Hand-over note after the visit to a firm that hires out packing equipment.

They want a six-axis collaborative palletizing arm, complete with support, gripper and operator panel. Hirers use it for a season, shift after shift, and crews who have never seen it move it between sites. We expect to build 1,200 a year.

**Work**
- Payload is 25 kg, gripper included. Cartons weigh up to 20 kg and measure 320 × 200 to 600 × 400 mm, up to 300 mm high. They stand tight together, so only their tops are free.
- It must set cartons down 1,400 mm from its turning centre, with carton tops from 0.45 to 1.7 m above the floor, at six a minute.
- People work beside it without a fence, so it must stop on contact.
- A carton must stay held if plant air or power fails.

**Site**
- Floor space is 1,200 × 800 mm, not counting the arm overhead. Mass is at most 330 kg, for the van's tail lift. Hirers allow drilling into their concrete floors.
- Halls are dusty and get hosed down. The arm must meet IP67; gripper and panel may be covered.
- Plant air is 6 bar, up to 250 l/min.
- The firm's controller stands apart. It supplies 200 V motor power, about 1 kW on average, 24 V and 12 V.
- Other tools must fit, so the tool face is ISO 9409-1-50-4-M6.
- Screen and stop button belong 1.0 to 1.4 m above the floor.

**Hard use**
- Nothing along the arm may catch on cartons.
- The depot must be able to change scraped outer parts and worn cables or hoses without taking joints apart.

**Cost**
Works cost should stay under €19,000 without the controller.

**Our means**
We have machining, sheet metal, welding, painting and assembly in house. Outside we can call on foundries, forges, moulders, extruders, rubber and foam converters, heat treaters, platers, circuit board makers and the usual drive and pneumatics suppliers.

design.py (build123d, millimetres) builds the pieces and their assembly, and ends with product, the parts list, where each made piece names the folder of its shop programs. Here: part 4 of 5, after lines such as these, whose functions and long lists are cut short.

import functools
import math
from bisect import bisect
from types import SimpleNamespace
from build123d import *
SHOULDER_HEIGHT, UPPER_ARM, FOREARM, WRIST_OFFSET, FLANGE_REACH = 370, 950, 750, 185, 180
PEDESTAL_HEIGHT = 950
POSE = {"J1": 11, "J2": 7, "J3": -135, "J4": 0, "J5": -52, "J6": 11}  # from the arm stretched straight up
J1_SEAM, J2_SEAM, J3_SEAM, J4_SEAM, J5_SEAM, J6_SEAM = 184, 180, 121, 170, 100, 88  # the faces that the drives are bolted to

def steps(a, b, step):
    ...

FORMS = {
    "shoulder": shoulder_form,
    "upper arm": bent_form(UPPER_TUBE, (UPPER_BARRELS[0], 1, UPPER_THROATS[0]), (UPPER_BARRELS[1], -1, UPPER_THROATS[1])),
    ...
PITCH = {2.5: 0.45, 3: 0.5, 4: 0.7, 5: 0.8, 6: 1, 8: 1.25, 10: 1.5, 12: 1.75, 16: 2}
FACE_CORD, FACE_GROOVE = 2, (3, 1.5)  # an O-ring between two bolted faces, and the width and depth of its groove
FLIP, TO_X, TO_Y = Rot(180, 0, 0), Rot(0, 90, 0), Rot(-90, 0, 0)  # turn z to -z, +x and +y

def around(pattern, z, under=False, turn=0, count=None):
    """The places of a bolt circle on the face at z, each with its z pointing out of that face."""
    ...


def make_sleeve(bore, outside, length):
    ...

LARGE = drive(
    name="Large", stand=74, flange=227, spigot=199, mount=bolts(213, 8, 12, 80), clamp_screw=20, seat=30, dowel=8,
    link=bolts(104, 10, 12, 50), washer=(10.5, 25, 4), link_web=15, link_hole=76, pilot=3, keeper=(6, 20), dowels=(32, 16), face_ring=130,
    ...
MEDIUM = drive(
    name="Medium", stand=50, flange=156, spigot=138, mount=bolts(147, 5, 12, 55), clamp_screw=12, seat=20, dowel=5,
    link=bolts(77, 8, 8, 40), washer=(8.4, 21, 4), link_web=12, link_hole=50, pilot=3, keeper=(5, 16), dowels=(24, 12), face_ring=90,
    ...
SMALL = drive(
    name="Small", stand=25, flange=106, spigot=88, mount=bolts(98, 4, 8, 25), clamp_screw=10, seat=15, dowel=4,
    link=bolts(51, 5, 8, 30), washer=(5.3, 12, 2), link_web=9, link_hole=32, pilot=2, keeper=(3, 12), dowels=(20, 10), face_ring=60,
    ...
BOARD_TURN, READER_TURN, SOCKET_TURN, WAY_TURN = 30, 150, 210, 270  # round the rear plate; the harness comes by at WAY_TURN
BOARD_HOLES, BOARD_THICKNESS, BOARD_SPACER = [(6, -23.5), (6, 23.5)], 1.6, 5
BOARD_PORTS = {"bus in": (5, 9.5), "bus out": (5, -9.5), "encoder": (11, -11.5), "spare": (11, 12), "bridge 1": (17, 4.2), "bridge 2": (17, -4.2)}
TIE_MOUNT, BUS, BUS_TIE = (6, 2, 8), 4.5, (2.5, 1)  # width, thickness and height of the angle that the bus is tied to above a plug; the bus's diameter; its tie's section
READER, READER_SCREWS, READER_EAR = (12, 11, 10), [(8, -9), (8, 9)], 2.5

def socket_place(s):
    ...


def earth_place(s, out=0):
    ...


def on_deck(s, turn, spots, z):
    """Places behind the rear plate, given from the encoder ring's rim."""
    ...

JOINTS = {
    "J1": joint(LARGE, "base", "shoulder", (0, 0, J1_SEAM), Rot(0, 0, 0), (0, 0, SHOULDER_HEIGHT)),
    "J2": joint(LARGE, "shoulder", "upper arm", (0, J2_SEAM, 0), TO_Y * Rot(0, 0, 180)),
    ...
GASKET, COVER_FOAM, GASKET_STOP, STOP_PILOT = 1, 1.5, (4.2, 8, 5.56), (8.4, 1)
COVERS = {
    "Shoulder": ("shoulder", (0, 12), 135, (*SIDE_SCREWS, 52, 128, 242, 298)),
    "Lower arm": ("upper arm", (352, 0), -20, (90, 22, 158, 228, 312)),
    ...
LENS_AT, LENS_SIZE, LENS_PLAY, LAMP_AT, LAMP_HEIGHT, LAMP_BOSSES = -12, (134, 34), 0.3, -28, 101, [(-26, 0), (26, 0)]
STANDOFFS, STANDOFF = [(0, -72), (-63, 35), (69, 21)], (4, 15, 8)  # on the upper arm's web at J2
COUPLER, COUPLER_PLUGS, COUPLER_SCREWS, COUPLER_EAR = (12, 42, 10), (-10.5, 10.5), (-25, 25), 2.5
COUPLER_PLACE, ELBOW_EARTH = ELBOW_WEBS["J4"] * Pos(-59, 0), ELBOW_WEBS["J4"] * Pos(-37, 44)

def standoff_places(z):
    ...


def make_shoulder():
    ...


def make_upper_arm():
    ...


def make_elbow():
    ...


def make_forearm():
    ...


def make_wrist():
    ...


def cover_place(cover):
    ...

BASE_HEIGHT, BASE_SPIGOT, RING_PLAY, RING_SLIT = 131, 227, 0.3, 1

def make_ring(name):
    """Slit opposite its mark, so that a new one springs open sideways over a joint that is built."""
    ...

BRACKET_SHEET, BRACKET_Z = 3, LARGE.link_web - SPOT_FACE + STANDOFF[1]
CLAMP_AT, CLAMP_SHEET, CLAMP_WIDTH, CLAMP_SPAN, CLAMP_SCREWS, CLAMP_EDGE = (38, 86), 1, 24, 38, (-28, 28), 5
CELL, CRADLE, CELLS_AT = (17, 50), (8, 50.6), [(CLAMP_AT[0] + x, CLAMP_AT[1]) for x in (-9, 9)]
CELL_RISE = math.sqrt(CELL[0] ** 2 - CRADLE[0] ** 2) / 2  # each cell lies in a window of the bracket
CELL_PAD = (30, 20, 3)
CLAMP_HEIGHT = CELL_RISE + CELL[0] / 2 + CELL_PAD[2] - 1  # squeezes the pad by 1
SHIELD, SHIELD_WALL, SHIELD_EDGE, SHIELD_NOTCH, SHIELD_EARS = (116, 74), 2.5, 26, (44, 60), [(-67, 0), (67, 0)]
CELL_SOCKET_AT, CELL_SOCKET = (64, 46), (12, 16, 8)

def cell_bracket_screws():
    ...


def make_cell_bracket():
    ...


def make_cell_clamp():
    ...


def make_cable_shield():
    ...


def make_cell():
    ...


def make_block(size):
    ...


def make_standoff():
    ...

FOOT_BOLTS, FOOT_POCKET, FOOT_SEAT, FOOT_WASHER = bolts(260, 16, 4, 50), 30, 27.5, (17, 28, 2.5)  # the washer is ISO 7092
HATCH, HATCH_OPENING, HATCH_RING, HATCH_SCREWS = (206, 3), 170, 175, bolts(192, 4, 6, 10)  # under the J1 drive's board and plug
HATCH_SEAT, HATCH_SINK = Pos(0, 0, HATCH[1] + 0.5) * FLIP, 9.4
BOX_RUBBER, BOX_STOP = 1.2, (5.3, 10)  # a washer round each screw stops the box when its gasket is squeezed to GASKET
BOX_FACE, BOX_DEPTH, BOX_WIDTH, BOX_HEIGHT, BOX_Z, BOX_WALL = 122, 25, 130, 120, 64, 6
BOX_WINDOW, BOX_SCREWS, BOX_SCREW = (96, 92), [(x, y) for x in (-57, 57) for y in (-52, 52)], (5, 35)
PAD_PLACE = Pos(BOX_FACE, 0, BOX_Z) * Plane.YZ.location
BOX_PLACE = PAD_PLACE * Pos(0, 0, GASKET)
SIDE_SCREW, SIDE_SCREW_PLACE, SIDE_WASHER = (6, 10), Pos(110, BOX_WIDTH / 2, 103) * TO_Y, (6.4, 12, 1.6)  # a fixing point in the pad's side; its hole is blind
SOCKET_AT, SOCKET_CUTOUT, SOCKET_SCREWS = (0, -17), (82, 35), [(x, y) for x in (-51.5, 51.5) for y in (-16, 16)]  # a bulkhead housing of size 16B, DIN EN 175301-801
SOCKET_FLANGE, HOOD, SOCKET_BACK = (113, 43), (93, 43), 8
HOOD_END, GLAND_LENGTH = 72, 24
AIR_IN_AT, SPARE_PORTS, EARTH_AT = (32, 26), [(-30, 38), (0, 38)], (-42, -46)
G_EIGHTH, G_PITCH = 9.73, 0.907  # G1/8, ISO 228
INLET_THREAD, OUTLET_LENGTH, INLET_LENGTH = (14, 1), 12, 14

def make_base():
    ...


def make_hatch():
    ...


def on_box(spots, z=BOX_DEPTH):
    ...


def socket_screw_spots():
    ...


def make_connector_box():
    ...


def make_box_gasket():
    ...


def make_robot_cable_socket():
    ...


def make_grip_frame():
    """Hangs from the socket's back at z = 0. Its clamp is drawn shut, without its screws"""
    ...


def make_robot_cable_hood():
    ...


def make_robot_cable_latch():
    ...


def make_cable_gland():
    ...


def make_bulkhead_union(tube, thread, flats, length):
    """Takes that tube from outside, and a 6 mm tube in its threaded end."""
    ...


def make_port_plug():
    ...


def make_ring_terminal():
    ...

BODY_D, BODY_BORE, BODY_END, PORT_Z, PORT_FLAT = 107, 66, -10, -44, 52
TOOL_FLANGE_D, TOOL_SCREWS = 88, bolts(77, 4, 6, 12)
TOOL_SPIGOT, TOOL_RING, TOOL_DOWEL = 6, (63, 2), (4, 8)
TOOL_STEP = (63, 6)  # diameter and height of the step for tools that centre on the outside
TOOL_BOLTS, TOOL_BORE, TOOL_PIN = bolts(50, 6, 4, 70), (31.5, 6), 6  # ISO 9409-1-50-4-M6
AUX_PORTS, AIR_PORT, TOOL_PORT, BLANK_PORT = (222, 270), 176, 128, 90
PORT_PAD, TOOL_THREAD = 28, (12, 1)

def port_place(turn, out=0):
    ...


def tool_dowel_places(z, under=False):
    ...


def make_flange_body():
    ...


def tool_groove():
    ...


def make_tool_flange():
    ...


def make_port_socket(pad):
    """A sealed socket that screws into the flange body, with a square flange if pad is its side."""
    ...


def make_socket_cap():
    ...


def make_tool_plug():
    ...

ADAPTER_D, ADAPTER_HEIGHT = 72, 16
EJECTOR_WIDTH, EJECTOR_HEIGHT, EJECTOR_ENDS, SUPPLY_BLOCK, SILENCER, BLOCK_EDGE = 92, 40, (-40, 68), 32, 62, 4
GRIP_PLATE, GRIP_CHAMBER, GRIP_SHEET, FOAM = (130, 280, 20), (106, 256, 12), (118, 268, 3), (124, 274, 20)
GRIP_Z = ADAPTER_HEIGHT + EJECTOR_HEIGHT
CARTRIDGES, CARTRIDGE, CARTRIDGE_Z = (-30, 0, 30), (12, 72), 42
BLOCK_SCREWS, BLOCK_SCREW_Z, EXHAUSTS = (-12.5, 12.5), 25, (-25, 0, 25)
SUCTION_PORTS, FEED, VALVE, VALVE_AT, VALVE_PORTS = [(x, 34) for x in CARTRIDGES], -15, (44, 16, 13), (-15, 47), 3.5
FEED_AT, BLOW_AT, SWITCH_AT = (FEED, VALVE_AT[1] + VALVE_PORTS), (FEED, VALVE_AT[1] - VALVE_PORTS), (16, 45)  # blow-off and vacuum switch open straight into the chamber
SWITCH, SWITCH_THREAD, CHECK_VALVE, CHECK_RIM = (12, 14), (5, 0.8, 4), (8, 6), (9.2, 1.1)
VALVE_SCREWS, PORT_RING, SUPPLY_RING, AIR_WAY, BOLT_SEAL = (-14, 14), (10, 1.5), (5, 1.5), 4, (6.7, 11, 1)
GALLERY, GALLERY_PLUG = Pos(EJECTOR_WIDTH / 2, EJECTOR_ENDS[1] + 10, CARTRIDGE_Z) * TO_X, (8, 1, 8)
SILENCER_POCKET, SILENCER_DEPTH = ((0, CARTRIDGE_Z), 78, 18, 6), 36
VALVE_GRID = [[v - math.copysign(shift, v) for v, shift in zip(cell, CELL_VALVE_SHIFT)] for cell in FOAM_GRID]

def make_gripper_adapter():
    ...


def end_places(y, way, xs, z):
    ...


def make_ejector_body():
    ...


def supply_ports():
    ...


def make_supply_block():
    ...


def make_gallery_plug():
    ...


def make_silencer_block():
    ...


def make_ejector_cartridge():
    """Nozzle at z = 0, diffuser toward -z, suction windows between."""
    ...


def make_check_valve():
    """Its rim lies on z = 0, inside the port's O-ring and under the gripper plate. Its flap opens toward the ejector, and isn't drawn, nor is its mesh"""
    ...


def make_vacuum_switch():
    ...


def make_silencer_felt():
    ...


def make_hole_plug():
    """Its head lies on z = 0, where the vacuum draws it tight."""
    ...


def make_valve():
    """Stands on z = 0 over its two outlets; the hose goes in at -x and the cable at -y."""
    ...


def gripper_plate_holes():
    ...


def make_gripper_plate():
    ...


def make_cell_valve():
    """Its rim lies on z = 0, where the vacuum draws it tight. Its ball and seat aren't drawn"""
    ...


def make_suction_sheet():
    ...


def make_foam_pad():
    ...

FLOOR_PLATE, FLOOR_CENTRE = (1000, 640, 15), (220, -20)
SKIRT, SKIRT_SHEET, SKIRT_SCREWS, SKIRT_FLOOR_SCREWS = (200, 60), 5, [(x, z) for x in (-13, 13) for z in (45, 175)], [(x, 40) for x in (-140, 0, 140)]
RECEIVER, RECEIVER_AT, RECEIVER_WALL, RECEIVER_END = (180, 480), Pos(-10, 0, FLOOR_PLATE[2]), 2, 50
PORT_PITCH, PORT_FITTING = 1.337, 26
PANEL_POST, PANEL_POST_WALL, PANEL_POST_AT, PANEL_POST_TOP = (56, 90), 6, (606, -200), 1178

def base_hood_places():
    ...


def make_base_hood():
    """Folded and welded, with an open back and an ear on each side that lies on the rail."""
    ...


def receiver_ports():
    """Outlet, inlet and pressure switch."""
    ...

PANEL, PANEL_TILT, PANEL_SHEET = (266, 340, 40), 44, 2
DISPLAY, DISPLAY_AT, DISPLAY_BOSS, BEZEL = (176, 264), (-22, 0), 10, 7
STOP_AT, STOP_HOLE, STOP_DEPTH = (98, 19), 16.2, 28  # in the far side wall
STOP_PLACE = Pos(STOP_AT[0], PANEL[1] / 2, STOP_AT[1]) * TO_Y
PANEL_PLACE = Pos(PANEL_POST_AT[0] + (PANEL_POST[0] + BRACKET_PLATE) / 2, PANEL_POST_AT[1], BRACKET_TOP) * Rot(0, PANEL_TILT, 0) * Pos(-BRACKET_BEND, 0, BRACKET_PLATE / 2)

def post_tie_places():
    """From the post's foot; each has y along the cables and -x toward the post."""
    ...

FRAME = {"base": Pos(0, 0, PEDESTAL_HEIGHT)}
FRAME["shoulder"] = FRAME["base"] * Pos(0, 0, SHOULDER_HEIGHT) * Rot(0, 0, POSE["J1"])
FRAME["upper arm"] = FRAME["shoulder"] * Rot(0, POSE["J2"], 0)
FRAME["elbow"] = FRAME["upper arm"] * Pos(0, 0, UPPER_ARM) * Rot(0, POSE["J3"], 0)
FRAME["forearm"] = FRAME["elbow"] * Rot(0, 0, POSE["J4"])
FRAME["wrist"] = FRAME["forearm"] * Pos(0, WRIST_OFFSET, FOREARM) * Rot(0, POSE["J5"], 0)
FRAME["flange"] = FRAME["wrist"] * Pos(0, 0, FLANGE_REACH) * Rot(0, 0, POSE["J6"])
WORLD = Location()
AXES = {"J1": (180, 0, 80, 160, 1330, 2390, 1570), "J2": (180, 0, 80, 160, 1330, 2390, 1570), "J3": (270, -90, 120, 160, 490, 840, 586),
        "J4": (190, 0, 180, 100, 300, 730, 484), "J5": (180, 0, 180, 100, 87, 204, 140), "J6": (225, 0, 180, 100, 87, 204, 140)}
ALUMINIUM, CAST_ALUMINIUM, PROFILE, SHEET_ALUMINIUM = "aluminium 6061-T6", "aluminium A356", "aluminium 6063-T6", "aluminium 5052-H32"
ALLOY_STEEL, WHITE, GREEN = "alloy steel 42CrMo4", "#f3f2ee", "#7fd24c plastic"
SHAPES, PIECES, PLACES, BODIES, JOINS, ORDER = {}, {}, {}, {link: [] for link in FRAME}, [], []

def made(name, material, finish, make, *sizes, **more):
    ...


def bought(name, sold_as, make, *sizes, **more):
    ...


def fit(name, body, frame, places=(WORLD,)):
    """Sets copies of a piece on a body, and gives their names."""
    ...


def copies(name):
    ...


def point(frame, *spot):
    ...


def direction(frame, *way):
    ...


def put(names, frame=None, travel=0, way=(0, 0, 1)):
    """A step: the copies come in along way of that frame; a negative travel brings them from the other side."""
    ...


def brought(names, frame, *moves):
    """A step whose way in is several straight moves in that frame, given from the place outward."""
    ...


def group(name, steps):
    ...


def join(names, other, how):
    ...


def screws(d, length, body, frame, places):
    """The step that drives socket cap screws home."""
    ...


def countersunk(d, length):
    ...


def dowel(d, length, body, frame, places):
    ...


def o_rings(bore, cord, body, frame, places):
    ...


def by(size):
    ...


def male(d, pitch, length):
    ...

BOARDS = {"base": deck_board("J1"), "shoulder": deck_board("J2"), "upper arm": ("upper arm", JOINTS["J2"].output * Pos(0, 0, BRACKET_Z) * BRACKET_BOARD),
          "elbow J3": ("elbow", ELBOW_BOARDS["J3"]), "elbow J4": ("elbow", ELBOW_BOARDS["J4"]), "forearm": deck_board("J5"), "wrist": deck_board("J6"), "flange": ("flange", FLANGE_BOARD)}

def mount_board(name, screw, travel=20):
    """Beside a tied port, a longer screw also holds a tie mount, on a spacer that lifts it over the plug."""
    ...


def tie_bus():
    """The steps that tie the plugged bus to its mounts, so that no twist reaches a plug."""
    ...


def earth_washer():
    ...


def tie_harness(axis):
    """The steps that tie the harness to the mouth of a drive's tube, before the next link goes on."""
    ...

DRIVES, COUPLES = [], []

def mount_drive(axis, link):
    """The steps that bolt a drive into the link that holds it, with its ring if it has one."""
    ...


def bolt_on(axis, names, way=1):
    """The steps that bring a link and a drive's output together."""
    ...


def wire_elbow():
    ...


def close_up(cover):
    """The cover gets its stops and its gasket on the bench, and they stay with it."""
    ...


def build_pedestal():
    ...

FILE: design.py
def build_base():
    at, box = FRAME["base"], FRAME["base"] * BOX_PLACE
    base = fit(made("Base", CAST_ALUMINIUM, "black paint", make_base), "base", at)
    washers = fit(bought("Foot washer", "washer ISO 7092 M16", make_sleeve, *FOOT_WASHER, material="steel", finish="zinc steel"), "base", at, around(FOOT_BOLTS, FOOT_SEAT, turn=45))
    socket, harting = box * Pos(*SOCKET_AT, BOX_DEPTH), "modular rectangular connector, size 16B, four modules: two of 3 poles 40 A and 4 poles 10 A, one of 8 poles 16 A, all 400 V, one of 36 poles 4 A; with earth, grip frame and cable clamp, hood, latch and gland"
    inlet = bought("Air inlet", "push-in pneumatic bulkhead union M14 x 1, 8 to 6 mm tube, 10 bar", make_bulkhead_union, 8, INLET_THREAD[0], 17, INLET_LENGTH,
                   material="brass", finish="nickel", threads=male(*INLET_THREAD, INLET_LENGTH))
    under, sunk = at * HATCH_SEAT, countersunk(HATCH_SCREWS.size, HATCH_SCREWS.length)
    lid = group("connector box", [
        put(fit(made("Connector box", ALUMINIUM, "black paint", make_connector_box), "base", box)),
        put(fit(bought("Robot cable socket", harting, make_robot_cable_socket, material="zinc die casting", finish="black paint", grams=190), "base", socket)
            + fit(bought("Robot cable grip frame", harting, make_grip_frame, material="steel, with a rubber lining", finish="zinc steel", grams=35), "base", socket * Pos(0, 0, -SOCKET_BACK)), box, 50),
        screws(4, 10, "base", box, on_box(socket_screw_spots(), BOX_DEPTH + 4)),
        put(fit(inlet, "base", box, on_box([AIR_IN_AT])) + fit(port_plug(), "base", box, on_box(SPARE_PORTS)), box, 20),
        put(fit(earth_washer(), "base", box, on_box([EARTH_AT])), box, 20),
        put(fit(bought("Earth terminal", "ring terminal M4, 4 mm2", make_ring_terminal, material="copper", finish="yellow plastic"), "base", box, on_box([EARTH_AT], BOX_DEPTH + 1)), box, 20),
        screws(4, 8, "base", box, on_box([EARTH_AT], BOX_DEPTH + 2))])
    hood = [*fit(bought("Robot cable hood", harting, make_robot_cable_hood, material="zinc die casting", finish="black paint", grams=260), "base", socket),
            *fit(bought("Robot cable latch", harting, make_robot_cable_latch, material="stainless steel", finish="stainless steel", grams=40), "base", socket),
            *fit(bought("Robot cable gland", harting, make_cable_gland, material="brass", finish="nickel", grams=60), "base", socket * Pos(0, 0, HOOD_END))]
    ring = fit(made("Base ring", "PC-ABS", GREEN, make_ring, "Base"), "base", at, [Pos(0, 0, BASE_HEIGHT)])
    gasket = fit(made("Box gasket", "rubber NBR", "black rubber", make_box_gasket), "base", box * Pos(0, 0, -BOX_RUBBER))  # drawn unsqueezed
    stops = fit(bought("Washer M5", "ISO7089 M5", make_sleeve, *BOX_STOP, GASKET), "base", at * PAD_PLACE, on_box(BOX_SCREWS, 0))
    side = at * SIDE_SCREW_PLACE
    fixing = [put(fit(bought("Washer M6", "ISO7089 M6", make_sleeve, *SIDE_WASHER), "base", side), side, 20), screws(*SIDE_SCREW, "base", side, [Pos(0, 0, SIDE_WASHER[2])])]
    wired = group("base with J1", [  # on the bench; the harness is threaded and J1 is plugged through the hatch, which closes last
        put(base), *fixing, *mount_drive("J1", base), put(gasket, box, 30), put(stops, box, 30), put(lid, box, 50), screws(*BOX_SCREW, "base", box, on_box(BOX_SCREWS)), *tie_harness("J1"),
        put(o_rings(HATCH_RING, FACE_CORD, "base", under, [Pos(0, 0, -FACE_GROOVE[1] / 2)]), under, 20), put(fit(made("Hatch", SHEET_ALUMINIUM, "aluminium", make_hatch), "base", under), under, 20),
        put(fit(sunk, "base", under, around(HATCH_SCREWS, HATCH[1] + (2.24 * HATCH_SCREWS.size - HATCH_SINK) / 2)), under, 20)])
    return [put(wired, at, 30), put(washers, at, 250), screws(FOOT_BOLTS.size, FOOT_BOLTS.length, "base", at, around(FOOT_BOLTS, FOOT_SEAT + FOOT_WASHER[2], turn=45)),
            put(join(ring, base, "glue"), at, 140), put(hood, box, 30),
            put(fit(made("Base hood", SHEET_ALUMINIUM, "black paint", make_base_hood), "base", at), at, 200, (1, 0, 0)), screws(6, 10, "base", at, base_hood_places())]


def port_plug():
    return bought("Port plug", "sealing plug G1/8", make_port_plug, material="brass", finish="nickel", threads=male(G_EIGHTH, G_PITCH, 6))


def build_cells():
    link = "upper arm"
    out, top = FRAME[link] * JOINTS["J2"].output, BRACKET_Z + BRACKET_SHEET
    threads = [*male(STANDOFF[0], PITCH[4], STANDOFF[2]), {"male": False, "d": STANDOFF[0], "pitch": PITCH[4], "from": [0, 0, STANDOFF[1]], "to": [0, 0, STANDOFF[1] - 9]}]
    posts = fit(bought("Standoff", f"hexagon standoff M4 x {STANDOFF[1]}, male and female", make_standoff, material="brass", finish="nickel", threads=threads), link, FRAME[link], standoff_places(BRACKET_Z - STANDOFF[1]))
    bracket = fit(made("Cell bracket", "galvanised steel DX51D", "zinc steel", make_cell_bracket), link, out * Pos(0, 0, BRACKET_Z))
    cells = fit(bought("Backup cell", "primary lithium cell 3 V, 17 x 50, protected by its own PTC fuse and blocking diode, with leads and plug", make_cell, material="steel can", finish="dark green plastic", grams=26), link, out, [Pos(x, y, top + CELL_RISE) * TO_Y for x, y in CELLS_AT])
    socket = fit(bought("Cell socket", "keyed battery socket, 2 x 2 poles, with adhesive foot", make_block, CELL_SOCKET, material="PA6", finish="white plastic"), link, out * Pos(*CELL_SOCKET_AT, top))
    clamp = fit(made("Cell clamp", "galvanised steel DX51D", "zinc steel", make_cell_clamp), link, out * Pos(*CLAMP_AT, top))
    pad = fit(bought("Cell pad", f"self-adhesive foam pad {by(CELL_PAD)}", make_block, CELL_PAD, material="foam", finish="black foam"), link, out * Pos(*CLAMP_AT, top + CLAMP_HEIGHT) * FLIP)
    padded = group("cell clamp", [put(clamp), put(join(pad, clamp, "glue"), out, -20)])
    shield = fit(made("Cable shield", "PC-ABS", "black plastic", make_cable_shield), link, out * Pos(0, 0, top))
    spots = cell_bracket_screws()
    pack = group("cell pack", [put(bracket), put(join(socket, bracket, "glue"), out, 20), put(cells, out, 20), put(padded, out, 30),
                               screws(3, 4, link, out, [Pos(x, y, top + CLAMP_SHEET) for x, y in spots[:2]])])
    return [put(posts, out, 150), brought(pack, out, (-6, 0, 32), (-5, -40, 30), (0, 0, 100)), screws(4, 8, link, out, [Pos(x, y, top) for x, y in STANDOFFS]),
            *mount_board(link, 10, 150), put(shield, out, 150), screws(3, 6, link, out, [Pos(x, y, top + SHIELD_WALL) for x, y in spots[2:]])]


def build_flange():
    link, at = "flange", FRAME["flange"]
    body = fit(made("Flange body", ALUMINIUM, "black paint", make_flange_body), link, at)
    steps = [put(body)]
    for turn in (*AUX_PORTS, TOOL_PORT):
        place, spare = at * port_place(turn), turn in AUX_PORTS
        sold_as = "circular connector M12, 8 poles, 24 V 2 A, " + ("square flange, with cap" if spare else "with moulded plug")
        socket = bought("Spare socket" if spare else "Tool socket", sold_as, make_port_socket, PORT_PAD * spare, material="brass", finish="black paint", threads=male(*TOOL_THREAD, 10))
        cap = bought(*(("Socket cap", sold_as, make_socket_cap) if spare else ("Tool plug", sold_as, make_tool_plug)), material="brass" if spare else "TPU", finish="nickel" if spare else "black plastic")
        steps += [put(fit(socket, link, place), place, 20), put(fit(cap, link, place), place, 20)]
    outlet = bought("Air outlet", "push-in pneumatic bulkhead union M12 x 1, 6 mm tube, 10 bar", make_bulkhead_union, 6, TOOL_THREAD[0], 14, OUTLET_LENGTH,
                    material="brass", finish="black plastic", threads=male(*TOOL_THREAD, OUTLET_LENGTH))
    steps += [put(fit(name, link, at * port_place(turn)), at * port_place(turn), 20) for name, turn in ((outlet, AIR_PORT), (port_plug(), BLANK_PORT))]
    steps.append(put(join(dowel(*TOOL_DOWEL, link, at, tool_dowel_places(BODY_END - TOOL_DOWEL[1] / 2)), body, "press"), at, 20))
    face = group("tool flange", [put(fit(made("Tool flange", "stainless steel 303", "blackened steel", make_tool_flange), link, at)),
                                 put(o_rings(*TOOL_RING, link, at, [Pos(0, 0, sum(tool_groove()) / 2)]), at, -20), *mount_board(link, 12)])
    return [*bolt_on("J6", group("flange unit", steps)), put(face, at, 30), put(fit(countersunk(TOOL_SCREWS.size, TOOL_SCREWS.length), link, at, around(TOOL_SCREWS, (2.24 * TOOL_SCREWS.size - HATCH_SINK) / 2 - TOOL_STEP[1])), at, 20)]


def build_gripper():
    link, at, (front, back) = "flange", FRAME["flange"], EJECTOR_ENDS
    body = fit(made("Ejector body", ALUMINIUM, "clear anodised aluminium", make_ejector_body), link, at)
    cartridge = bought("Ejector cartridge", "two-stage vacuum ejector cartridge 12 mm, 4.5 bar, 65 l/min", make_ejector_cartridge, material="PA6", finish="blue plastic")
    valve = at * Pos(*VALVE_AT, ADAPTER_HEIGHT) * FLIP
    plug = bought("Gallery plug", "taper screw plug DIN906 M8x1, steel, hexagon socket 4", make_gallery_plug, material="mild steel S235", finish="blackened steel", threads=male(*GALLERY_PLUG))
    supply = group("supply block", [put(fit(made("Supply block", ALUMINIUM, "#6b7280 paint", make_supply_block), link, at)), put(fit(plug, link, at * GALLERY), at * GALLERY, 20),
                                    put(o_rings(*SUPPLY_RING, link, at, [place * Pos(0, 0, -0.4 * SUPPLY_RING[1]) for place in supply_ports()]), at, -20, (0, 1, 0))])
    check = bought("Check valve", "vacuum non-return cartridge 8 mm, flanged, with filter mesh", make_check_valve, material="acetal (POM)", finish="white plastic")
    switch, on_top = bought("Vacuum switch", "miniature vacuum switch M5, 0 to -1 bar, 24 V, PNP", make_vacuum_switch, material="brass", finish="nickel", grams=10, threads=male(*SWITCH_THREAD)), at * Pos(*SWITCH_AT, ADAPTER_HEIGHT) * FLIP
    felt = bought("Silencer felt", "porous silencer insert, open polyester felt", make_silencer_felt, material="felt", finish="light grey felt")
    silencer = group("silencer", [put(fit(made("Silencer block", "acetal (POM)", "#6b7280 plastic", make_silencer_block), link, at)),
                                  put(fit(felt, link, at, end_places(front - SILENCER_DEPTH, 1, [0], CARTRIDGE_Z)), at, 50, (0, 1, 0))])
    pump = group("ejector", [
        put(body), put(join(fit(cartridge, link, at, end_places(back, 1, CARTRIDGES, CARTRIDGE_Z)), body, "press"), at, 90, (0, 1, 0)),
        put(join(fit(check, link, at, [Pos(x, y, GRIP_Z - 0.8 * PORT_RING[1]) for x, y in SUCTION_PORTS]), body, "press"), at, 20), put(fit(switch, link, on_top), on_top, 20),
        put(supply, at, 20, (0, 1, 0)), screws(5, 30, link, at, end_places(back + SUPPLY_BLOCK - 10, 1, BLOCK_SCREWS, BLOCK_SCREW_Z)),
        put(silencer, at, -20, (0, 1, 0)),
        screws(5, 60, link, at, end_places(front - SILENCER + 10, -1, BLOCK_SCREWS, BLOCK_SCREW_Z)),
        put(fit(bought("Valve", "twin solenoid valve 2 x 2/2, one normally open and one normally closed, 24 V 2 x 1 W, with sub-base seal, 6 mm push-in, M8 plug", make_valve, material="aluminium", finish="nickel", grams=35), link, valve), valve, 20),
        screws(3, 12, link, valve, [Pos(x, 0, VALVE[2] - 5) for x in VALVE_SCREWS])])
    plate = fit(made("Gripper plate", ALUMINIUM, "clear anodised aluminium", make_gripper_plate), link, at * Pos(0, 0, GRIP_Z))
    sheet = fit(made("Suction sheet", SHEET_ALUMINIUM, "aluminium", make_suction_sheet), link, at * Pos(0, 0, GRIP_Z + GRIP_PLATE[2] - GRIP_SHEET[2]))
    foam = fit(made("Foam pad", "foam", "black foam", make_foam_pad), link, at * Pos(0, 0, GRIP_Z + GRIP_PLATE[2]))
    ball = bought("Cell valve", "self-closing vacuum ball valve, ribbed cartridge 6 mm, shuts at 5 l/min, with mesh", make_cell_valve, material="acetal (POM)", finish="black plastic")
    balls = fit(ball, link, at, [Pos(x, y, GRIP_Z + GRIP_PLATE[2]) for x, y in VALVE_GRID])
    pad = group("suction pad", [put(sheet), put(join(balls, sheet, "press"), at, 20), put(join(foam, sheet, "glue"), at, 20)])
    join(sheet, plate, "glue")
    bung = bought("Hole plug", "snap-in blanking plug, hole 11, for 3 mm sheet", make_hole_plug, material="TPE", finish="black rubber")
    bungs = fit(bung, link, at, around(TOOL_BOLTS, GRIP_Z + GRIP_PLATE[2], turn=45))
    seal, floor = bought("Bolt seal", "bonded seal M6, 6.7 x 11 x 1, nitrile, 400 bar", make_sleeve, *BOLT_SEAL, material="steel with a rubber lip", finish="zinc steel"), GRIP_Z + gripper_plate_holes()[0].depth
    return [put(join(dowel(TOOL_PIN, 12, link, at, around(TOOL_BOLTS, -6, count=1)), ["Tool flange-1"], "press"), at, 20),
            put(fit(made("Gripper adapter", ALUMINIUM, "aluminium", make_gripper_adapter), link, at), at, 20), put(pump, at, 30),
            put(o_rings(*PORT_RING, link, at, [Pos(x, y, GRIP_Z - 0.4 * PORT_RING[1]) for x, y in SUCTION_PORTS]), at, 20),
            put(o_rings(*SUPPLY_RING, link, at, [Pos(x, y, GRIP_Z - 0.4 * SUPPLY_RING[1]) for x, y in (BLOW_AT, SWITCH_AT)]), at, 20), put(plate, at, 20),
            put(fit(seal, link, at, around(TOOL_BOLTS, floor, turn=45)), at, 20), screws(TOOL_BOLTS.size, TOOL_BOLTS.length, link, at, around(TOOL_BOLTS, floor + BOLT_SEAL[2], turn=45)),
            put(pad, at, 20), put(join(bungs, sheet, "snap"), at, 30)]


def build_robot():
    casting = {link: fit(made(link.capitalize(), CAST_ALUMINIUM, f"{WHITE} paint", make), link, FRAME[link])
               for link, make in zip(FORMS, (make_shoulder, make_upper_arm, make_elbow, make_forearm, make_wrist))}
    pedestal, floor = build_pedestal()
    forearm = group("forearm with J4", [put(casting["forearm"]), *mount_drive("J4", casting["forearm"])])
    steps = [put(pedestal), *build_base(), *bolt_on("J1", casting["shoulder"]), *mount_drive("J2", casting["shoulder"]), *bolt_on("J2", casting["upper arm"]),
             *mount_drive("J3", casting["upper arm"]), *bolt_on("J3", casting["elbow"]), *bolt_on("J4", forearm, -1), *wire_elbow(), *mount_drive("J5", casting["forearm"]),
             *bolt_on("J5", casting["wrist"]), *mount_drive("J6", casting["wrist"]), *build_flange(), *build_cells(), *tie_bus(),
             *(step for cover in COVERS for step in close_up(cover)), *build_gripper()]
    ORDER.extend(steps)
    return floor


# ---------------------------------------------------------------- harness
# The cables and the hose are rated for 360 degrees of twist a metre, and pass the tubes as loose, greased strands. They are held by the clamp behind the base's socket
# and by ties at the mouths of J1, J2, J3 and J6; the bus is also tied above its plugs. Between these they are free: half a turn in the base serves J1, a loop in the shoulder J2,
# the upper arm's length J3, and four open turns in the forearm J4, J5 and J6 together
BEND = 3.2  # bend radius, in diameters
SUPPLY_DROP, SUPPLY_BUNDLE, SUPPLY_TIES = [(302, -35), (100, -262)], 29, (48, 84)  # robot cable, air hose and earth lead run down together between these (x, z)
LANES = {"air": (-3, 0), "tool": (0.9, 3.6), "bus": (4.2, 0.3), "J6": (1.2, -3.7), "J5": (7, -3.6), "J4": (-3.6, -6.6), "J3": (-7, 5.6), "J2": (5, 7.6), "J1": (-24, -13)}
BASE_LOOP, HATCH_RUN, SHOULDER_LOOP = 90, 13, 94  # the half turn's radius, the height of the run under J1, and how far the loop stands behind J1's axis
COIL, COIL_ENDS, COIL_TURNS, COILED = 30, (360, 565), 4, ("air", "tool", "J6")  # radius, ends and turns of the slack in the forearm, and the lanes that take it
TOOL_CABLE, ENCODER_LEAD, GAUGE_LEAD, EARTH_LEAD, EARTH_COLOUR = 4.5, 2.5, 1.5, 2, "#b9c43a plastic"


def run(body, frame, corners, d, bend=BEND):
    """The points and directions of a cable that is bent round these corners."""
    spots = [Vector(c) for c in corners]
    ways = [(b - a).normalized() for a, b in zip(spots, spots[1:])]
    path = [(spots[0], ways[0])]
    for corner, before, after in zip(spots[1:], ways, ways[1:]):
        half = math.radians(before.get_angle(after)) / 2
        if half > 0.005:
            radius, lead = bend * d, bend * d * math.tan(half)
            start, inward = corner - before * lead, (after - before * after.dot(before)).normalized()
            path += [(start + (before * math.sin(turn) + inward * (1 - math.cos(turn))) * radius, before * math.cos(turn) + inward * math.sin(turn)) for turn in steps(0, 2 * half, 0.7)]
    path.append((spots[-1], ways[-1]))
    path = [p for k, p in enumerate(path) if k == 0 or (p[0] - path[k - 1][0]).length > 0.3]
    return [[body, point(frame, *spot), direction(frame, *way)] for spot, way in path]


def polar(r, angle, z):
    return r * math.cos(math.radians(angle)), r * math.sin(math.radians(angle)), z

def trunk(link, name):
    """A lane's corners in a link, from where it enters to the next drive's tube."""
    u, v = LANES[name]
    if link == "base":
        y, z, low = SOCKET_AT[0] + u, BOX_Z + SOCKET_AT[1] + v, HATCH_RUN - 0.4 * v
        loop = [polar(BASE_LOOP + u, angle, z - drop) for angle, drop in ((45, 0), (90, 0), (135, 0))]
        return [(BOX_FACE + GASKET + BOX_DEPTH - SOCKET_BACK, y, z), (BASE_LOOP + u, y, z), *loop, (-BASE_LOOP - u, -u, z - 8), (-52, -u, low), (v, -u, low),
                (v, -u, J1_SEAM + LARGE.stand + LARGE.tube_end + 20)]
    j2, j3, j4, j5 = J2_SEAM + LARGE.stand, J3_SEAM - MEDIUM.stand, J4_SEAM - MEDIUM.stand, J5_SEAM + SMALL.stand
    corners = {
        "shoulder": [(0, JOINTS["J1"].output.position.Z + LARGE.floor), (0, -80), (-SHOULDER_LOOP, -58), (-SHOULDER_LOOP, 0), (j2 + LARGE.tube_end, 0)],
        "upper arm": [(j2 + LARGE.floor, 0), (j2 + 62, 0), (305, 760), (300, UPPER_ARM), (j3 - MEDIUM.tube_end, UPPER_ARM)],
        "elbow": [(j3 - MEDIUM.floor, 0), (0, 0), (0, j4 - MEDIUM.floor)],
        "forearm": [(0, j4 - MEDIUM.tube_end), (0, 560), (-44, 680), (-52, FOREARM), (j5 + SMALL.tube_end, FOREARM)],
        "wrist": [(j5 - WRIST_OFFSET + SMALL.floor, 0), (-45.5, 0), (-38.5, -63), (0, -63), (0, J6_SEAM + SMALL.stand + SMALL.tube_end)],
        "flange": [(0, JOINTS["J6"].output.position.Z + SMALL.floor), (0, PORT_Z)]}[link]
    way = [(u, y + v, z + v * (link != "flange")) for y, z in corners]
    if link == "forearm" and name in COILED:
        turns, (low, high) = steps(0, 1, 1 / (8 * COIL_TURNS)), COIL_ENDS
        coil = [polar(COIL + u, 360 * COIL_TURNS * t - 150, low + (high - low) * t + v) for t in turns]
        way[1:2] = [(u, v, low - 42), (*coil[0][:2], low - 14 + v), *coil[1:]]
    return way


def through_links(last, name, d, start=None):
    links = list(FRAME)[:list(FRAME).index(last)]
    return [p for link in links for p in run(link, FRAME[link], start + trunk(link, name)[2:] if start and link == "base" else trunk(link, name), d)]


def board_spot(board, port):
    """In the link that carries the board."""
    return BOARDS[board][1] * Pos(*BOARD_PORTS[port], BOARD_SPACER + BOARD_THICKNESS)


def onto(place, height):
    """The last two corners of a cable that comes straight down on a socket."""
    return [lifted(place, height), lifted(place, 0)]


def within(frame, *corners):
    return [tuple((frame * Pos(*corner)).position) for corner in corners]


def motor_plug_end(axis):
    j = JOINTS[axis]
    return j.seat * socket_place(j.size) * Pos(j.size.socket[1] / 2, 0, -j.size.socket[2]) * FLIP


def coupler_ends():
    return [COUPLER_PLACE * Pos(0, y, COUPLER[2] + MEDIUM.socket[2] / 2) for y in COUPLER_PLUGS]


def feed(axis):
    """A motor cable, from the base's socket to the drive's plug, or to the coupler."""
    link, d, lane = "elbow" if axis == "J4" else JOINTS[axis].holder, JOINTS[axis].size.cable, LANES[axis]
    way, end = trunk(link, axis), coupler_ends()[0] if axis == "J4" else motor_plug_end(axis)
    corners = {"J1": lambda: [way[0], (BASE_LOOP, *way[0][1:]), *(polar(BASE_LOOP, angle, way[0][2]) for angle in (-60, -105)), *onto(end, end.position.Z - way[0][2])],
               "J2": lambda: [*way[:2], (lane[0], -60, -58), *onto(end, 110)], "J3": lambda: [*way[:3], *onto(end, 70)],
               "J4": lambda: [way[0], (lane[0], end.position.Y, lane[1]), *onto(end, 55)], "J5": lambda: [*way[:2], (end.position.X / 2, -36, 680), *onto(end, 52)],
               "J6": lambda: [way[0], (lane[0], -53, lane[1]), *onto(end, 34)]}[axis]()
    return {"d": d, "finish": "orange plastic", "through": through_links(link, axis, d) + run(link, FRAME[link], corners, d)}


def j4_motor_lead():
    u, v = LANES["J4"]
    start, end = coupler_ends()[1], motor_plug_end("J4")
    return lead(MEDIUM.cable, "orange plastic", ("elbow", FRAME["elbow"], [*onto(start, 45)[::-1], (u, v, start.position.Z - 45), trunk("elbow", "J4")[-1]]),
                ("forearm", FRAME["forearm"], [trunk("forearm", "J4")[0], (u, v, 520), (end.position.X * 0.8, end.position.Y * 0.8, 520), *onto(end, 70)]))


def bus_cables():
    """From the base's socket to the shoulder's board, and from each board to the next as far as the wrist. The base's board hangs on a stub from the socket."""
    way = {link: trunk(link, "bus") for link in FRAME}
    into, out_of = (lambda board, high: onto(board_spot(board, "bus in"), high)), (lambda board, high: onto(board_spot(board, "bus out"), high)[::-1])
    low, web, side = board_spot("base", "bus in").position.Z - HATCH_RUN + 3, JOINTS["J2"].output, JOINTS["J2"].output * Rot(0, 0, -45)
    (u, v), (x, _, z) = LANES["bus"], way["base"][0]
    runs = [
        [("base", [(x, 22, z - 13), (94, 22, z - 13), (70, 18, HATCH_RUN - 3), *into("base", low)])],
        [("base", way["base"]), ("shoulder", [*way["shoulder"][:2], (30, -40, -50), *into("shoulder", 60)])],
        [("shoulder", [*out_of("shoulder", 96), (-56, -70, -24), (-14, -88, -36), (u, -88, v), way["shoulder"][-1]]),
         ("upper arm", [way["upper arm"][0], *within(side, (0, 0, 0), (0, 0, 23.5), (97, 0, 23.5), (97, 9, 58)), *into("upper arm", 20)])],
        [("upper arm", [*out_of("upper arm", 34), *within(web, (78, -30, 72), (70, 90, 72)), (u, 305, 240), *way["upper arm"][2:]]), ("elbow", [way["elbow"][0], (u, 18, v), *into("elbow J3", 36)])],
        [("elbow", [*out_of("elbow J3", 45), *into("elbow J4", 45)])],
        [("elbow", [*out_of("elbow J4", 33), (u, v, 68), way["elbow"][-1]]), ("forearm", [*way["forearm"][:2], (-20, -44, 680), *into("forearm", 31)])],
        [("forearm", [*out_of("forearm", 29), (-30, -34, 660), (-20, 10, 600), (14, 0, 600), (14, -38, 680), *way["forearm"][3:]]), ("wrist", [*way["wrist"][:3], *into("wrist", 30)])]]
    return [lead(BUS, "grey plastic", *((link, FRAME[link], corners) for link, corners in parts)) for parts in runs]


def lead(d, finish, *runs, bend=BEND):
    return {"d": d, "finish": finish, "through": [p for body, frame, corners in runs for p in run(body, frame, corners, d, bend)]}


def bow(d, finish, body, frame, corners):
    """A cable that hangs free: it touches each side of this polygon in the middle."""
    spots = [Vector(c) for c in corners]
    sides = list(zip(spots, spots[1:]))
    path = [(spots[0], sides[0]), *(((a + b) / 2, (a, b)) for a, b in sides[1:-1]), (spots[-1], sides[-1])]
    return {"d": d, "finish": finish, "through": [[body, point(frame, *spot), direction(frame, *(b - a))] for spot, (a, b) in path]}


def lifted(place, height):
    return tuple((place * Pos(0, 0, height)).position)


def supply_tie(along):
    """A nylon tie round the robot cable, air hose and earth lead, drawn as a cord"""
    (x0, z0), (x1, z1), d = *SUPPLY_DROP, 2.5
    frame = FRAME["base"] * Pos(x0, SOCKET_AT[0] + 2.5, z0) * Rot(0, -math.degrees(math.atan2(z1 - z0, x1 - x0)), 0) * Pos(along, 0, 0)
    turns = [frame * Rot(angle, 0, 0) for angle in range(0, 361, 60)]
    return {"d": d, "finish": "white plastic", "through": [["base", point(turn, 0, (SUPPLY_BUNDLE + d) / 2, 0), direction(turn, 0, 0, 1)] for turn in turns]}


def drive_leads(axis):
    """Brake, earth and phases to the motor's socket, the encoder to a board in the holding link, and both gauge bridges to a board in the driven link: none crosses the joint."""
    j = JOINTS[axis]
    s, at = j.size, FRAME[j.holder] * j.seat
    side, r, z = s.socket[0] / 2 + 8, (s.case + s.socket[1]) / 2, s.brake_back + 3
    lug, top = earth_place(s, 3) * Pos(-12, 0, 0) * Rot(0, -90, 0), socket_place(s) * Pos(s.socket[1] / 2, 0, s.socket[2] / 2)
    leads = [lead(2, "red plastic", (j.holder, at * Rot(0, 0, SOCKET_TURN), [(math.sqrt(s.brake[0] ** 2 / 4 - side ** 2), side, z), (r, side, z), (r, side, s.socket_z), (r, s.socket[0] / 2, s.socket_z)])),
             lead(EARTH_LEAD, EARTH_COLOUR, (j.holder, at, [*onto(lug, top.position.Z + 8 - lug.position.Z)[::-1], *onto(top, 8)]))]
    for k in range(3):  # the phase leads slant from the winding's rear face into the socket's stem
        y, up = (0.6 * s.phase_lead * turn(2 * math.pi * k / 3) for turn in (math.sin, math.cos))
        corners = [((s.motor[1] + s.motor[2]) / 4 - 2, 2 * y, s.rear_bearing + s.lead_room), (s.motor[2] / 2 - 3, y, s.socket_z + up), (s.case / 2 + 1, y, s.socket_z + up)]
        leads.append(lead(s.phase_lead, "brown plastic", (j.holder, at * Rot(0, 0, SOCKET_TURN), corners)))
    rise = 17 if j.holder in ("shoulder", "forearm") else 14  # over the bus's ties
    reader = onto(j.seat * on_deck(s, READER_TURN, [(READER[0] / 2, 0)], s.deck - READER[2])[0], rise)[::-1]
    way = {"J3": lambda: [(30, 300, 860), (16, 300, 760), (-20, 300, 260), *within(JOINTS["J2"].output, (78, 80, 62), (80, -30, 62)), *onto(board_spot("upper arm", "encoder"), 24)],
           "J4": lambda: [reader[1][:2] + (560,), (-30, -30, 690), *onto(board_spot("forearm", "spare"), 22)]}.get(axis, lambda: onto(board_spot(j.holder, "encoder"), rise + 3.4))()
    leads.append(lead(ENCODER_LEAD, "black plastic", (j.holder, FRAME[j.holder], [*reader, *way])))
    for k in (0, 1):
        port = board_spot(j.driven if j.driven in BOARDS else f"elbow {axis}", f"bridge {k + 1}")
        turn, r, y = j.output * Rot(0, 0, 180 * k + math.degrees(10 / s.pocket)), s.link_hole / 2 - 2, 3.5 * (-1) ** k
        high, way = {"J1": lambda: (40, onto(port, 14 + 4 * k)),
                     "J2": lambda: (22, [*within(j.output * Rot(0, 0, -45), (30, y, 22), (86, y, 22), (86, y, 48)), *onto(port, 10.4)]),
                     "J5": lambda: (19, [(r * (-1) ** (k + 1), -41, -20), (12, -38, -44 - 2 * k), (34, -28, -44 - 2 * k), (43, -4, -44 - 2 * k), *onto(port, 9 + 2 * k)]),
                     "J6": lambda: (20, onto(port, 9))}.get(axis, lambda: (34 + 4 * k, onto(port, 15.4 + 4 * k)))()
        leads.append(lead(GAUGE_LEAD, "white plastic", (j.driven, FRAME[j.driven], [*within(turn, (s.pocket / 2 - 1, 0, s.floor + 7.5), (r, 0, -2), (r, 0, high)), *way])))
    return leads


def harness():
    base, flange, shoulder, arm = FRAME["base"], FRAME["flange"], FRAME["shoulder"], FRAME["upper arm"]
    cables = [*map(feed, JOINTS), j4_motor_lead(), *bus_cables(), *(c for axis in JOINTS for c in drive_leads(axis))]
    lug, side = ELBOW_EARTH * Pos(-12, 0, 3) * Rot(0, -90, 0), COUPLER_PLACE * Pos(0, COUPLER[1] / 2, COUPLER[2] - 2) * TO_Y
    cables.append(lead(EARTH_LEAD, EARTH_COLOUR, ("elbow", FRAME["elbow"], [*onto(lug, 10)[::-1], *onto(side, 9)])))
    inlet, front = BOX_PLACE * Pos(*AIR_IN_AT, BOX_DEPTH), BOX_FACE + GASKET + BOX_DEPTH
    for name, d, finish, turn, depth, start in (("air", 6, "blue plastic", AIR_PORT, OUTLET_LENGTH, [lifted(inlet, -INLET_LENGTH), lifted(inlet, -56)]), ("tool", TOOL_CABLE, "black plastic", TOOL_PORT, 10, None)):
        corners = [*trunk("flange", name), lifted(port_place(turn), -depth)]
        cables.append({"d": d, "finish": finish, "through": through_links("flange", name, d, start) + run("flange", flange, corners, d)})
    u, v = LANES["tool"]
    cables.append(lead(3, "grey plastic", ("flange", flange, [(u, v, PORT_Z - 28), (u, v, PORT_Z - 16), *onto(board_spot("flange", "bus in"), 14)])))  # the flange board's branch of the tool cable
    for turn in AUX_PORTS:  # its branches to the two capped sockets
        cables.append(lead(3, "grey plastic", ("flange", flange, [(u, v, PORT_Z - 28), (u, v, PORT_Z - 22), polar(8, turn, PORT_Z), lifted(port_place(turn), -10)])))
    valve = Pos(*VALVE_AT, ADAPTER_HEIGHT) * FLIP
    air, hose_end = port_place(AIR_PORT), point(valve, -VALVE[0] / 2 - 14, 0, 6)
    plug, cable_end = port_place(TOOL_PORT), point(valve, 0, -VALVE[1] / 2 - 22, 7)
    cables += [bow(6, "black plastic", "flange", flange, [lifted(air, 19), lifted(air, 40), (-168, -4, -62), (-196, 30, -22), (-100, *hose_end[1:]), hose_end]),
               bow(3.5, "black plastic", "flange", flange, [lifted(plug, 26), lifted(plug, 46), (-92, 118, -64), (-56, 146, -20), (cable_end[0], 116, cable_end[2]), cable_end])]
    switch = Pos(*SWITCH_AT, ADAPTER_HEIGHT - SWITCH[1] + 4) * TO_Y
    cables.append(lead(2.5, "black plastic", ("flange", flange, [*onto(switch * Pos(0, 0, SWITCH[0] / 2 - 0.5), 20)[::-1], (cable_end[0] + 4.5, lifted(switch, 25.5)[1], cable_end[2])])))
    lamp, board = cover_place("Shoulder") * Pos(0, LAMP_AT, LAMP_HEIGHT - BOARD_THICKNESS) * FLIP, board_spot("shoulder", "spare")
    cables.append(lead(3, "black plastic", ("shoulder", shoulder, [lifted(board, 0), lifted(board, 30), lifted(lamp, 30), lifted(lamp, 0)])))
    web, top = JOINTS["J2"].output, BRACKET_Z + BRACKET_SHEET
    for x, y in CELLS_AT:
        end, level = y + CELL[1] / 2, top + CELL_RISE
        cables.append(lead(1.5, "red plastic", ("upper arm", arm * web, [(x, end, level), (x, end + 6, level), (x, end + 6, top + 21), (*CELL_SOCKET_AT, top + 21), (*CELL_SOCKET_AT, top + CELL_SOCKET[2])])))
    socket, board = web * Pos(*CELL_SOCKET_AT, top + CELL_SOCKET[2]), board_spot("upper arm", "spare")
    cables.append(lead(3, "red plastic", ("upper arm", arm, [*onto(socket, 14)[::-1], *within(web, (74, 0, 53)), *onto(board, 15.4)])))
    y, z, gland = SOCKET_AT[0], BOX_Z + SOCKET_AT[1], front + HOOD_END + GLAND_LENGTH
    (x0, z0), (x1, z1) = SUPPLY_DROP
    down = lambda y, x: [(x, y, z0 + (z1 - z0) * (x - x0) / (x1 - x0)), (x1, y, z1), (x1, y, FLOOR_PLATE[2] - PEDESTAL_HEIGHT)]
    outlet, *ports = (base.inverse() * RECEIVER_AT * port * Pos(0, 0, PORT_FITTING) for port in receiver_ports())
    earth = point(BOX_PLACE, EARTH_AT[0], EARTH_AT[1] - 6.5, BOX_DEPTH + 15)
    cables += [lead(18, "black rubber", ("base", base, [(gland, y, z), (x0, y, z), *down(y, x0)])),
               lead(8, "black plastic", ("base", base, [lifted(inlet, 19), lifted(inlet, 126), *down(y + 13, 318)[:2], *onto(outlet, 60)]), bend=8),
               lead(3, EARTH_COLOUR, ("base", base, [earth, (earth[0] + 62, *earth[1:]), *down(y - 10.5, 290)]), bend=6), *map(supply_tie, SUPPLY_TIES)]
    for d, port, side in zip((8, 4), ports, (1, -1)):  # the plant's air, and the pressure switch's cable to the controller
        over = lifted(port, 45)
        cables.append(lead(d, "black plastic", ("base", base, [*onto(port, 45)[::-1], (x1, 40 * side, over[2]), (x1, 40 * side, FLOOR_PLATE[2] - PEDESTAL_HEIGHT)])))
    x, low = PANEL_POST_AT[0] + post_tie_places()[0].position.X, PANEL_SHEET + DISPLAY_BOSS - 2.2
    for d, y, inside in ((5, -2, [(DISPLAY_AT[0], -2, PANEL_SHEET + DISPLAY_BOSS)]),
                         (4, 2.5, [lifted(STOP_PLACE, -STOP_DEPTH), (STOP_AT[0], 100, STOP_AT[1]), (STOP_AT[0], 2.5, low), (DISPLAY_AT[0], 2.5, low)])):
        turn, floor, over = PANEL_PLACE * Pos(DISPLAY_AT[0], y, PANEL_SHEET), FLOOR_PLATE[2] + d / 2, FLOOR_PLATE[2] + SKIRT[0] + 8
        turn = lifted(turn, (x - turn.position.X) / math.sin(math.radians(PANEL_TILT)))
        corners = [point(PANEL_PLACE, *spot) for spot in inside] + [turn, (x, turn[1], floor), (270, -60 + 3 * y, floor), *((k, -60 + 3 * y, over) for k in (210, 150)), (130, -60 + 3 * y, floor)]
        cables.append(lead(d, "black plastic", ("base", WORLD, corners)))
    return cables


def hinge(axis, name, on, moves):
    link = list(FRAME)[list(AXES).index(axis) + 1]
    j = JOINTS[axis]
    return {"name": name, "type": "hinge", "on": on, "moves": moves, "at": point(FRAME[j.holder] * j.seat, 0, 0, 0), "axis": direction(FRAME[link], *((0, 0, 1) if axis in ("J1", "J4", "J6") else (0, 1, 0)))}


def plumb(j1, j2, j3, j6, seconds):
    """A move that keeps the gripper level."""
    return {"move": {"J1": j1, "J2": j2, "J3": j3, "J4": 0, "J5": -j2 - j3, "J6": j6}, "seconds": seconds}


if __name__ == "__main__":
    anchored = build_robot()
    assembly = Compound(children=[
        *copies("Shoulder"),  # Shoulder
        *copies("Upper arm"),  # Upper arm
        *copies("Elbow"),  # Elbow
        *copies("Forearm"),  # Forearm
        *copies("Wrist"),  # Wrist
        *copies("Floor plate"),  # Floor plate
        *copies("Post"),  # Post
        *copies("Gusset"),  # Gusset
        *copies("Mirrored gusset"),  # Mirrored gusset
        *copies("Screw M8x16"),  # Screw M8x16
        *copies("Nut bar"),  # Nut bar
        *copies("Air receiver"),  # Air receiver
        *copies("Receiver outlet"),  # Receiver outlet
        *copies("Non-return valve"),  # Non-return valve
        *copies("Pressure switch"),  # Pressure switch
        *copies("Panel post"),  # Panel post
        *copies("Countersunk screw M8x30"),  # Countersunk screw M8x30
        *copies("Skirt plate"),  # Skirt plate
        *copies("Screw M8x20"),  # Screw M8x20
        *copies("Screw M10x16"),  # Screw M10x16
        *copies("Short rail"),  # Short rail
        *copies("Long rail"),  # Long rail
        *copies("Rail cap"),  # Rail cap
        *copies("Infill sheet"),  # Infill sheet
        *copies("Screw M5x12"),  # Screw M5x12
        *copies("Nut M5"),  # Nut M5
        *copies("Screw M5x20"),  # Screw M5x20
        *copies("Top plate"),  # Top plate
        *copies("Panel case"),  # Panel case
        *copies("Panel back"),  # Panel back
        *copies("Grommet"),  # Grommet
        *copies("Stop button body"),  # Stop button body
        *copies("Stop button head"),  # Stop button head
        *copies("Stop button nut"),  # Stop button nut
        *copies("Touch display"),  # Touch display
        *copies("Post tie"),  # Post tie
        *copies("Screw M4x8"),  # Screw M4x8
        *copies("Post cap"),  # Post cap
        *copies("Panel bracket"),  # Panel bracket
        *copies("Screw M6x10"),  # Screw M6x10
        *copies("Screw M4x12"),  # Screw M4x12
        *copies("Medium rotor shaft"),  # Medium rotor shaft
        *copies("Medium motor rotor"),  # Medium motor rotor
        *copies("Medium shaft bearing outer ring"),  # Medium shaft bearing outer ring
        *copies("Medium shaft bearing inner ring"),  # Medium shaft bearing inner ring
        *copies("Medium tube seal"),  # Medium tube seal
        *copies("Medium motor plate"),  # Medium motor plate
        *copies("Medium motor housing"),  # Medium motor housing
        *copies("Medium motor stator"),  # Medium motor stator
        *copies("Medium motor winding"),  # Medium motor winding
        *copies("Medium fast wave generator"),  # Medium fast wave generator
        *copies("Medium circlip"),  # Medium circlip
        *copies("Medium wave spring"),  # Medium wave spring
        *copies("Medium motor socket"),  # Medium motor socket
        *copies("Screw M3x8"),  # Screw M3x8
        *copies("Earth washer"),  # Earth washer
        *copies("Earth lug"),  # Earth lug
        *copies("Medium shaft seal"),  # Medium shaft seal
        *copies("Medium key"),  # Medium key
        *copies("O ring 106x2"),  # O ring 106x2
        *copies("Medium gear housing"),  # Medium gear housing
        *copies("Medium output bearing outer ring"),  # Medium output bearing outer ring
        *copies("Medium output bearing inner ring"),  # Medium output bearing inner ring
        *copies("Medium output hub"),  # Medium output hub
        *copies("Dowel 5x24"),  # Dowel 5x24
        *copies("Medium torque sensor"),  # Medium torque sensor
        *copies("Medium strain gauge"),  # Medium strain gauge
        *copies("Medium clamp ring"),  # Medium clamp ring
        *copies("Medium output seal"),  # Medium output seal
        *copies("Medium fast flexspline"),  # Medium fast flexspline
        *copies("Medium fast circular spline"),  # Medium fast circular spline
        *copies("Medium brake body"),  # Medium brake body
        *copies("Medium brake disc"),  # Medium brake disc
        *copies("Medium rear plate"),  # Medium rear plate
        *copies("Medium encoder ring"),  # Medium encoder ring
        *copies("Medium encoder reader"),  # Medium encoder reader
        *copies("Medium motor plug"),  # Medium motor plug
        *copies("Medium cable tube"),  # Medium cable tube
        *copies("Guide spacer"),  # Guide spacer
        *copies("Medium harness guide"),  # Medium harness guide
        *copies("Screw M5x16"),  # Screw M5x16
        *copies("Screw M6x40"),  # Screw M6x40
        *copies("Screw M4x30"),  # Screw M4x30
        *copies("Set screw M3x5"),  # Set screw M3x5
        *copies("Screw M3x6"),  # Screw M3x6
        *copies("Screw M3x20"),  # Screw M3x20
        *copies("O ring 135x2"),  # O ring 135x2
        *copies("O ring 90x2"),  # O ring 90x2
        *copies("Dowel 5x12"),  # Dowel 5x12
        *copies("Screw M5x55"),  # Screw M5x55
        *copies("Forearm ring"),  # Forearm ring
        *copies("Base"),  # Base
        *copies("Foot washer"),  # Foot washer
        *copies("O ring 175x2"),  # O ring 175x2
        *copies("Hatch"),  # Hatch
        *copies("Countersunk screw M4x10"),  # Countersunk screw M4x10
        *copies("Connector box"),  # Connector box
        *copies("Robot cable socket"),  # Robot cable socket
        *copies("Robot cable grip frame"),  # Robot cable grip frame
        *copies("Screw M4x10"),  # Screw M4x10
        *copies("Air inlet"),  # Air inlet
        *copies("Port plug"),  # Port plug
        *copies("Earth terminal"),  # Earth terminal
        *copies("Robot cable hood"),  # Robot cable hood
        *copies("Robot cable latch"),  # Robot cable latch
        *copies("Robot cable gland"),  # Robot cable gland
        *copies("Base hood"),  # Base hood
        *copies("Base ring"),  # Base ring
        *copies("Box gasket"),  # Box gasket
        *copies("Washer M5"),  # Washer M5
        *copies("Washer M6"),  # Washer M6
        *copies("Screw M16x50"),  # Screw M16x50
        *copies("Large rotor shaft"),  # Large rotor shaft
        *copies("Large motor rotor"),  # Large motor rotor
        *copies("Large shaft bearing outer ring"),  # Large shaft bearing outer ring
        *copies("Large shaft bearing inner ring"),  # Large shaft bearing inner ring
        *copies("Large tube seal"),  # Large tube seal
        *copies("Large motor plate"),  # Large motor plate
        *copies("Large motor housing"),  # Large motor housing
        *copies("Large motor stator"),  # Large motor stator
        *copies("Large motor winding"),  # Large motor winding
        *copies("Large wave generator"),  # Large wave generator
        *copies("Large circlip"),  # Large circlip
        *copies("Large wave spring"),  # Large wave spring
        *copies("Large motor socket"),  # Large motor socket
        *copies("Large shaft seal"),  # Large shaft seal
        *copies("Large key"),  # Large key
        *copies("O ring 156x2.5"),  # O ring 156x2.5
        *copies("Large gear housing"),  # Large gear housing
        *copies("Large output bearing outer ring"),  # Large output bearing outer ring
        *copies("Large output bearing inner ring"),  # Large output bearing inner ring
        *copies("Large output hub"),  # Large output hub
        *copies("Dowel 8x32"),  # Dowel 8x32
        *copies("Large torque sensor"),  # Large torque sensor
        *copies("Large strain gauge"),  # Large strain gauge
        *copies("Large clamp ring"),  # Large clamp ring
        *copies("Large output seal"),  # Large output seal
        *copies("Large flexspline"),  # Large flexspline
        *copies("Large circular spline"),  # Large circular spline
        *copies("Large brake body"),  # Large brake body
        *copies("Large brake disc"),  # Large brake disc
        *copies("Large rear plate"),  # Large rear plate
        *copies("Large encoder ring"),  # Large encoder ring
        *copies("Large encoder reader"),  # Large encoder reader
        *copies("Large motor plug"),  # Large motor plug
        *copies("Large cable tube"),  # Large cable tube
        *copies("Large harness guide"),  # Large harness guide
        *copies("Screw M6x20"),  # Screw M6x20
        *copies("Screw M12x25"),  # Screw M12x25
        *copies("Screw M8x60"),  # Screw M8x60
        *copies("Screw M5x35"),  # Screw M5x35
        *copies("Board spacer"),  # Board spacer
        *copies("Sensor board"),  # Sensor board
        *copies("Mount spacer"),  # Mount spacer
        *copies("Tie mount"),  # Tie mount
        *copies("Bus tie"),  # Bus tie
        *copies("Screw M3x10"),  # Screw M3x10
        *copies("O ring 195x2.5"),  # O ring 195x2.5
        *copies("O ring 130x2"),  # O ring 130x2
        *copies("Dowel 8x16"),  # Dowel 8x16
        *copies("Screw M8x80"),  # Screw M8x80
        *copies("Large harness sleeve"),  # Large harness sleeve
        *copies("Large harness tie"),  # Large harness tie
        *copies("Large link washer"),  # Large link washer
        *copies("Screw M10x50"),  # Screw M10x50
        *copies("Medium wave generator"),  # Medium wave generator
        *copies("Medium flexspline"),  # Medium flexspline
        *copies("Medium circular spline"),  # Medium circular spline
        *copies("Medium harness sleeve"),  # Medium harness sleeve
        *copies("Medium harness tie"),  # Medium harness tie
        *copies("Medium link washer"),  # Medium link washer
        *copies("Screw M8x40"),  # Screw M8x40
        *copies("Motor coupler"),  # Motor coupler
        *copies("Coupler plug"),  # Coupler plug
        *copies("Screw M3x12"),  # Screw M3x12
        *copies("Small rotor shaft"),  # Small rotor shaft
        *copies("Small motor rotor"),  # Small motor rotor
        *copies("Small shaft bearing outer ring"),  # Small shaft bearing outer ring
        *copies("Small shaft bearing inner ring"),  # Small shaft bearing inner ring
        *copies("Small tube seal"),  # Small tube seal
        *copies("Small motor plate"),  # Small motor plate
        *copies("Small motor housing"),  # Small motor housing
        *copies("Small motor stator"),  # Small motor stator
        *copies("Small motor winding"),  # Small motor winding
        *copies("Small wave generator"),  # Small wave generator
        *copies("Small circlip"),  # Small circlip
        *copies("Small wave spring"),  # Small wave spring
        *copies("Small motor socket"),  # Small motor socket
        *copies("Small shaft seal"),  # Small shaft seal
        *copies("Small key"),  # Small key
        *copies("O ring 66x1.2"),  # O ring 66x1.2
        *copies("Small gear housing"),  # Small gear housing
        *copies("Small output bearing outer ring"),  # Small output bearing outer ring
        *copies("Small output bearing inner ring"),  # Small output bearing inner ring
        *copies("Small output hub"),  # Small output hub
        *copies("Dowel 4x20"),  # Dowel 4x20
        *copies("Small torque sensor"),  # Small torque sensor
        *copies("Small strain gauge"),  # Small strain gauge
        *copies("Small clamp ring"),  # Small clamp ring
        *copies("Small output seal"),  # Small output seal
        *copies("Small flexspline"),  # Small flexspline
        *copies("Small circular spline"),  # Small circular spline
        *copies("Small brake body"),  # Small brake body
        *copies("Small brake disc"),  # Small brake disc
        *copies("Small rear plate"),  # Small rear plate
        *copies("Small encoder ring"),  # Small encoder ring
        *copies("Small encoder reader"),  # Small encoder reader
        *copies("Small motor plug"),  # Small motor plug
        *copies("Small cable tube"),  # Small cable tube
        *copies("Small harness guide"),  # Small harness guide
        *copies("Screw M6x12"),  # Screw M6x12
        *copies("Screw M4x25"),  # Screw M4x25
        *copies("Screw M3x25"),  # Screw M3x25
        *copies("O ring 86x1.2"),  # O ring 86x1.2
        *copies("O ring 60x2"),  # O ring 60x2
        *copies("Dowel 4x10"),  # Dowel 4x10
        *copies("Small harness sleeve"),  # Small harness sleeve
        *copies("Small harness tie"),  # Small harness tie
        *copies("Small link washer"),  # Small link washer
        *copies("Screw M5x30"),  # Screw M5x30
        *copies("Wrist ring"),  # Wrist ring
        *copies("Flange body"),  # Flange body
        *copies("Spare socket"),  # Spare socket
        *copies("Socket cap"),  # Socket cap
        *copies("Tool socket"),  # Tool socket
        *copies("Tool plug"),  # Tool plug
        *copies("Air outlet"),  # Air outlet
        *copies("Dowel 4x8"),  # Dowel 4x8
        *copies("Tool flange"),  # Tool flange
        *copies("O ring 63x2"),  # O ring 63x2
        *copies("Countersunk screw M4x12"),  # Countersunk screw M4x12
        *copies("Standoff"),  # Standoff
        *copies("Cell bracket"),  # Cell bracket
        *copies("Backup cell"),  # Backup cell
        *copies("Cell socket"),  # Cell socket
        *copies("Cell clamp"),  # Cell clamp
        *copies("Cell pad"),  # Cell pad
        *copies("Cable shield"),  # Cable shield
        *copies("Screw M3x4"),  # Screw M3x4
        *copies("Shoulder cover"),  # Shoulder cover
        *copies("Lamp lens"),  # Lamp lens
        *copies("Lamp board"),  # Lamp board
        *copies("Tapping screw"),  # Tapping screw
        *copies("Shoulder gasket"),  # Shoulder gasket
        *copies("Gasket stop"),  # Gasket stop
        *copies("Lower arm cover"),  # Lower arm cover
        *copies("Lower arm gasket"),  # Lower arm gasket
        *copies("Upper arm cover"),  # Upper arm cover
        *copies("Upper arm gasket"),  # Upper arm gasket
        *copies("Elbow cover"),  # Elbow cover
        *copies("Elbow gasket"),  # Elbow gasket
        *copies("Forearm cover"),  # Forearm cover
        *copies("Forearm gasket"),  # Forearm gasket
        *copies("Wrist cover"),  # Wrist cover
        *copies("Wrist gasket"),  # Wrist gasket
        *copies("Ejector body"),  # Ejector body
        *copies("Supply block"),  # Supply block
        *copies("Gallery plug"),  # Gallery plug
        *copies("O ring 5x1.5"),  # O ring 5x1.5
        *copies("Silencer block"),  # Silencer block
        *copies("Silencer felt"),  # Silencer felt
        *copies("Ejector cartridge"),  # Ejector cartridge
        *copies("Check valve"),  # Check valve
        *copies("Vacuum switch"),  # Vacuum switch
        *copies("Screw M5x60"),  # Screw M5x60
        *copies("Valve"),  # Valve
        *copies("Gripper plate"),  # Gripper plate
        *copies("Suction sheet"),  # Suction sheet
        *copies("Cell valve"),  # Cell valve
        *copies("Foam pad"),  # Foam pad
        *copies("Hole plug"),  # Hole plug
        *copies("Dowel 6x12"),  # Dowel 6x12
        *copies("Gripper adapter"),  # Gripper adapter
        *copies("O ring 10x1.5"),  # O ring 10x1.5
        *copies("Bolt seal"),  # Bolt seal
        *copies("Screw M6x70"),  # Screw M6x70
    ])
    product = {
        "name": "Six-axis collaborative palletizing arm, 25 kg",
        "yearly": 1200,
        "pieces": PIECES,
        "bodies": BODIES,
        "joins": JOINS,
        # There are no hard stops: the controller limits each axis, and keeps the arm off itself and the pedestal
        "joints": [*({**hinge(axis, axis, on, moves), "range": [AXES[axis][1] + way * AXES[axis][0] - POSE[axis] for way in (-1, 1)]} for axis, on, moves in zip(AXES, FRAME, list(FRAME)[1:])),
                   *(hinge(axis, f"{axis} rotor", JOINTS[axis].holder, f"{axis} rotor") for axis in AXES)],
        "couples": COUPLES,  # each flexspline's teeth are drawn as a plain band
        "drives": sorted(DRIVES, key=lambda d: d["joint"]),
        "tools": [{"on": "Tool flange-1", "at": point(FRAME["flange"], 0, 0, 0), "payload_kg": 25}],  # the gripper is part of the payload
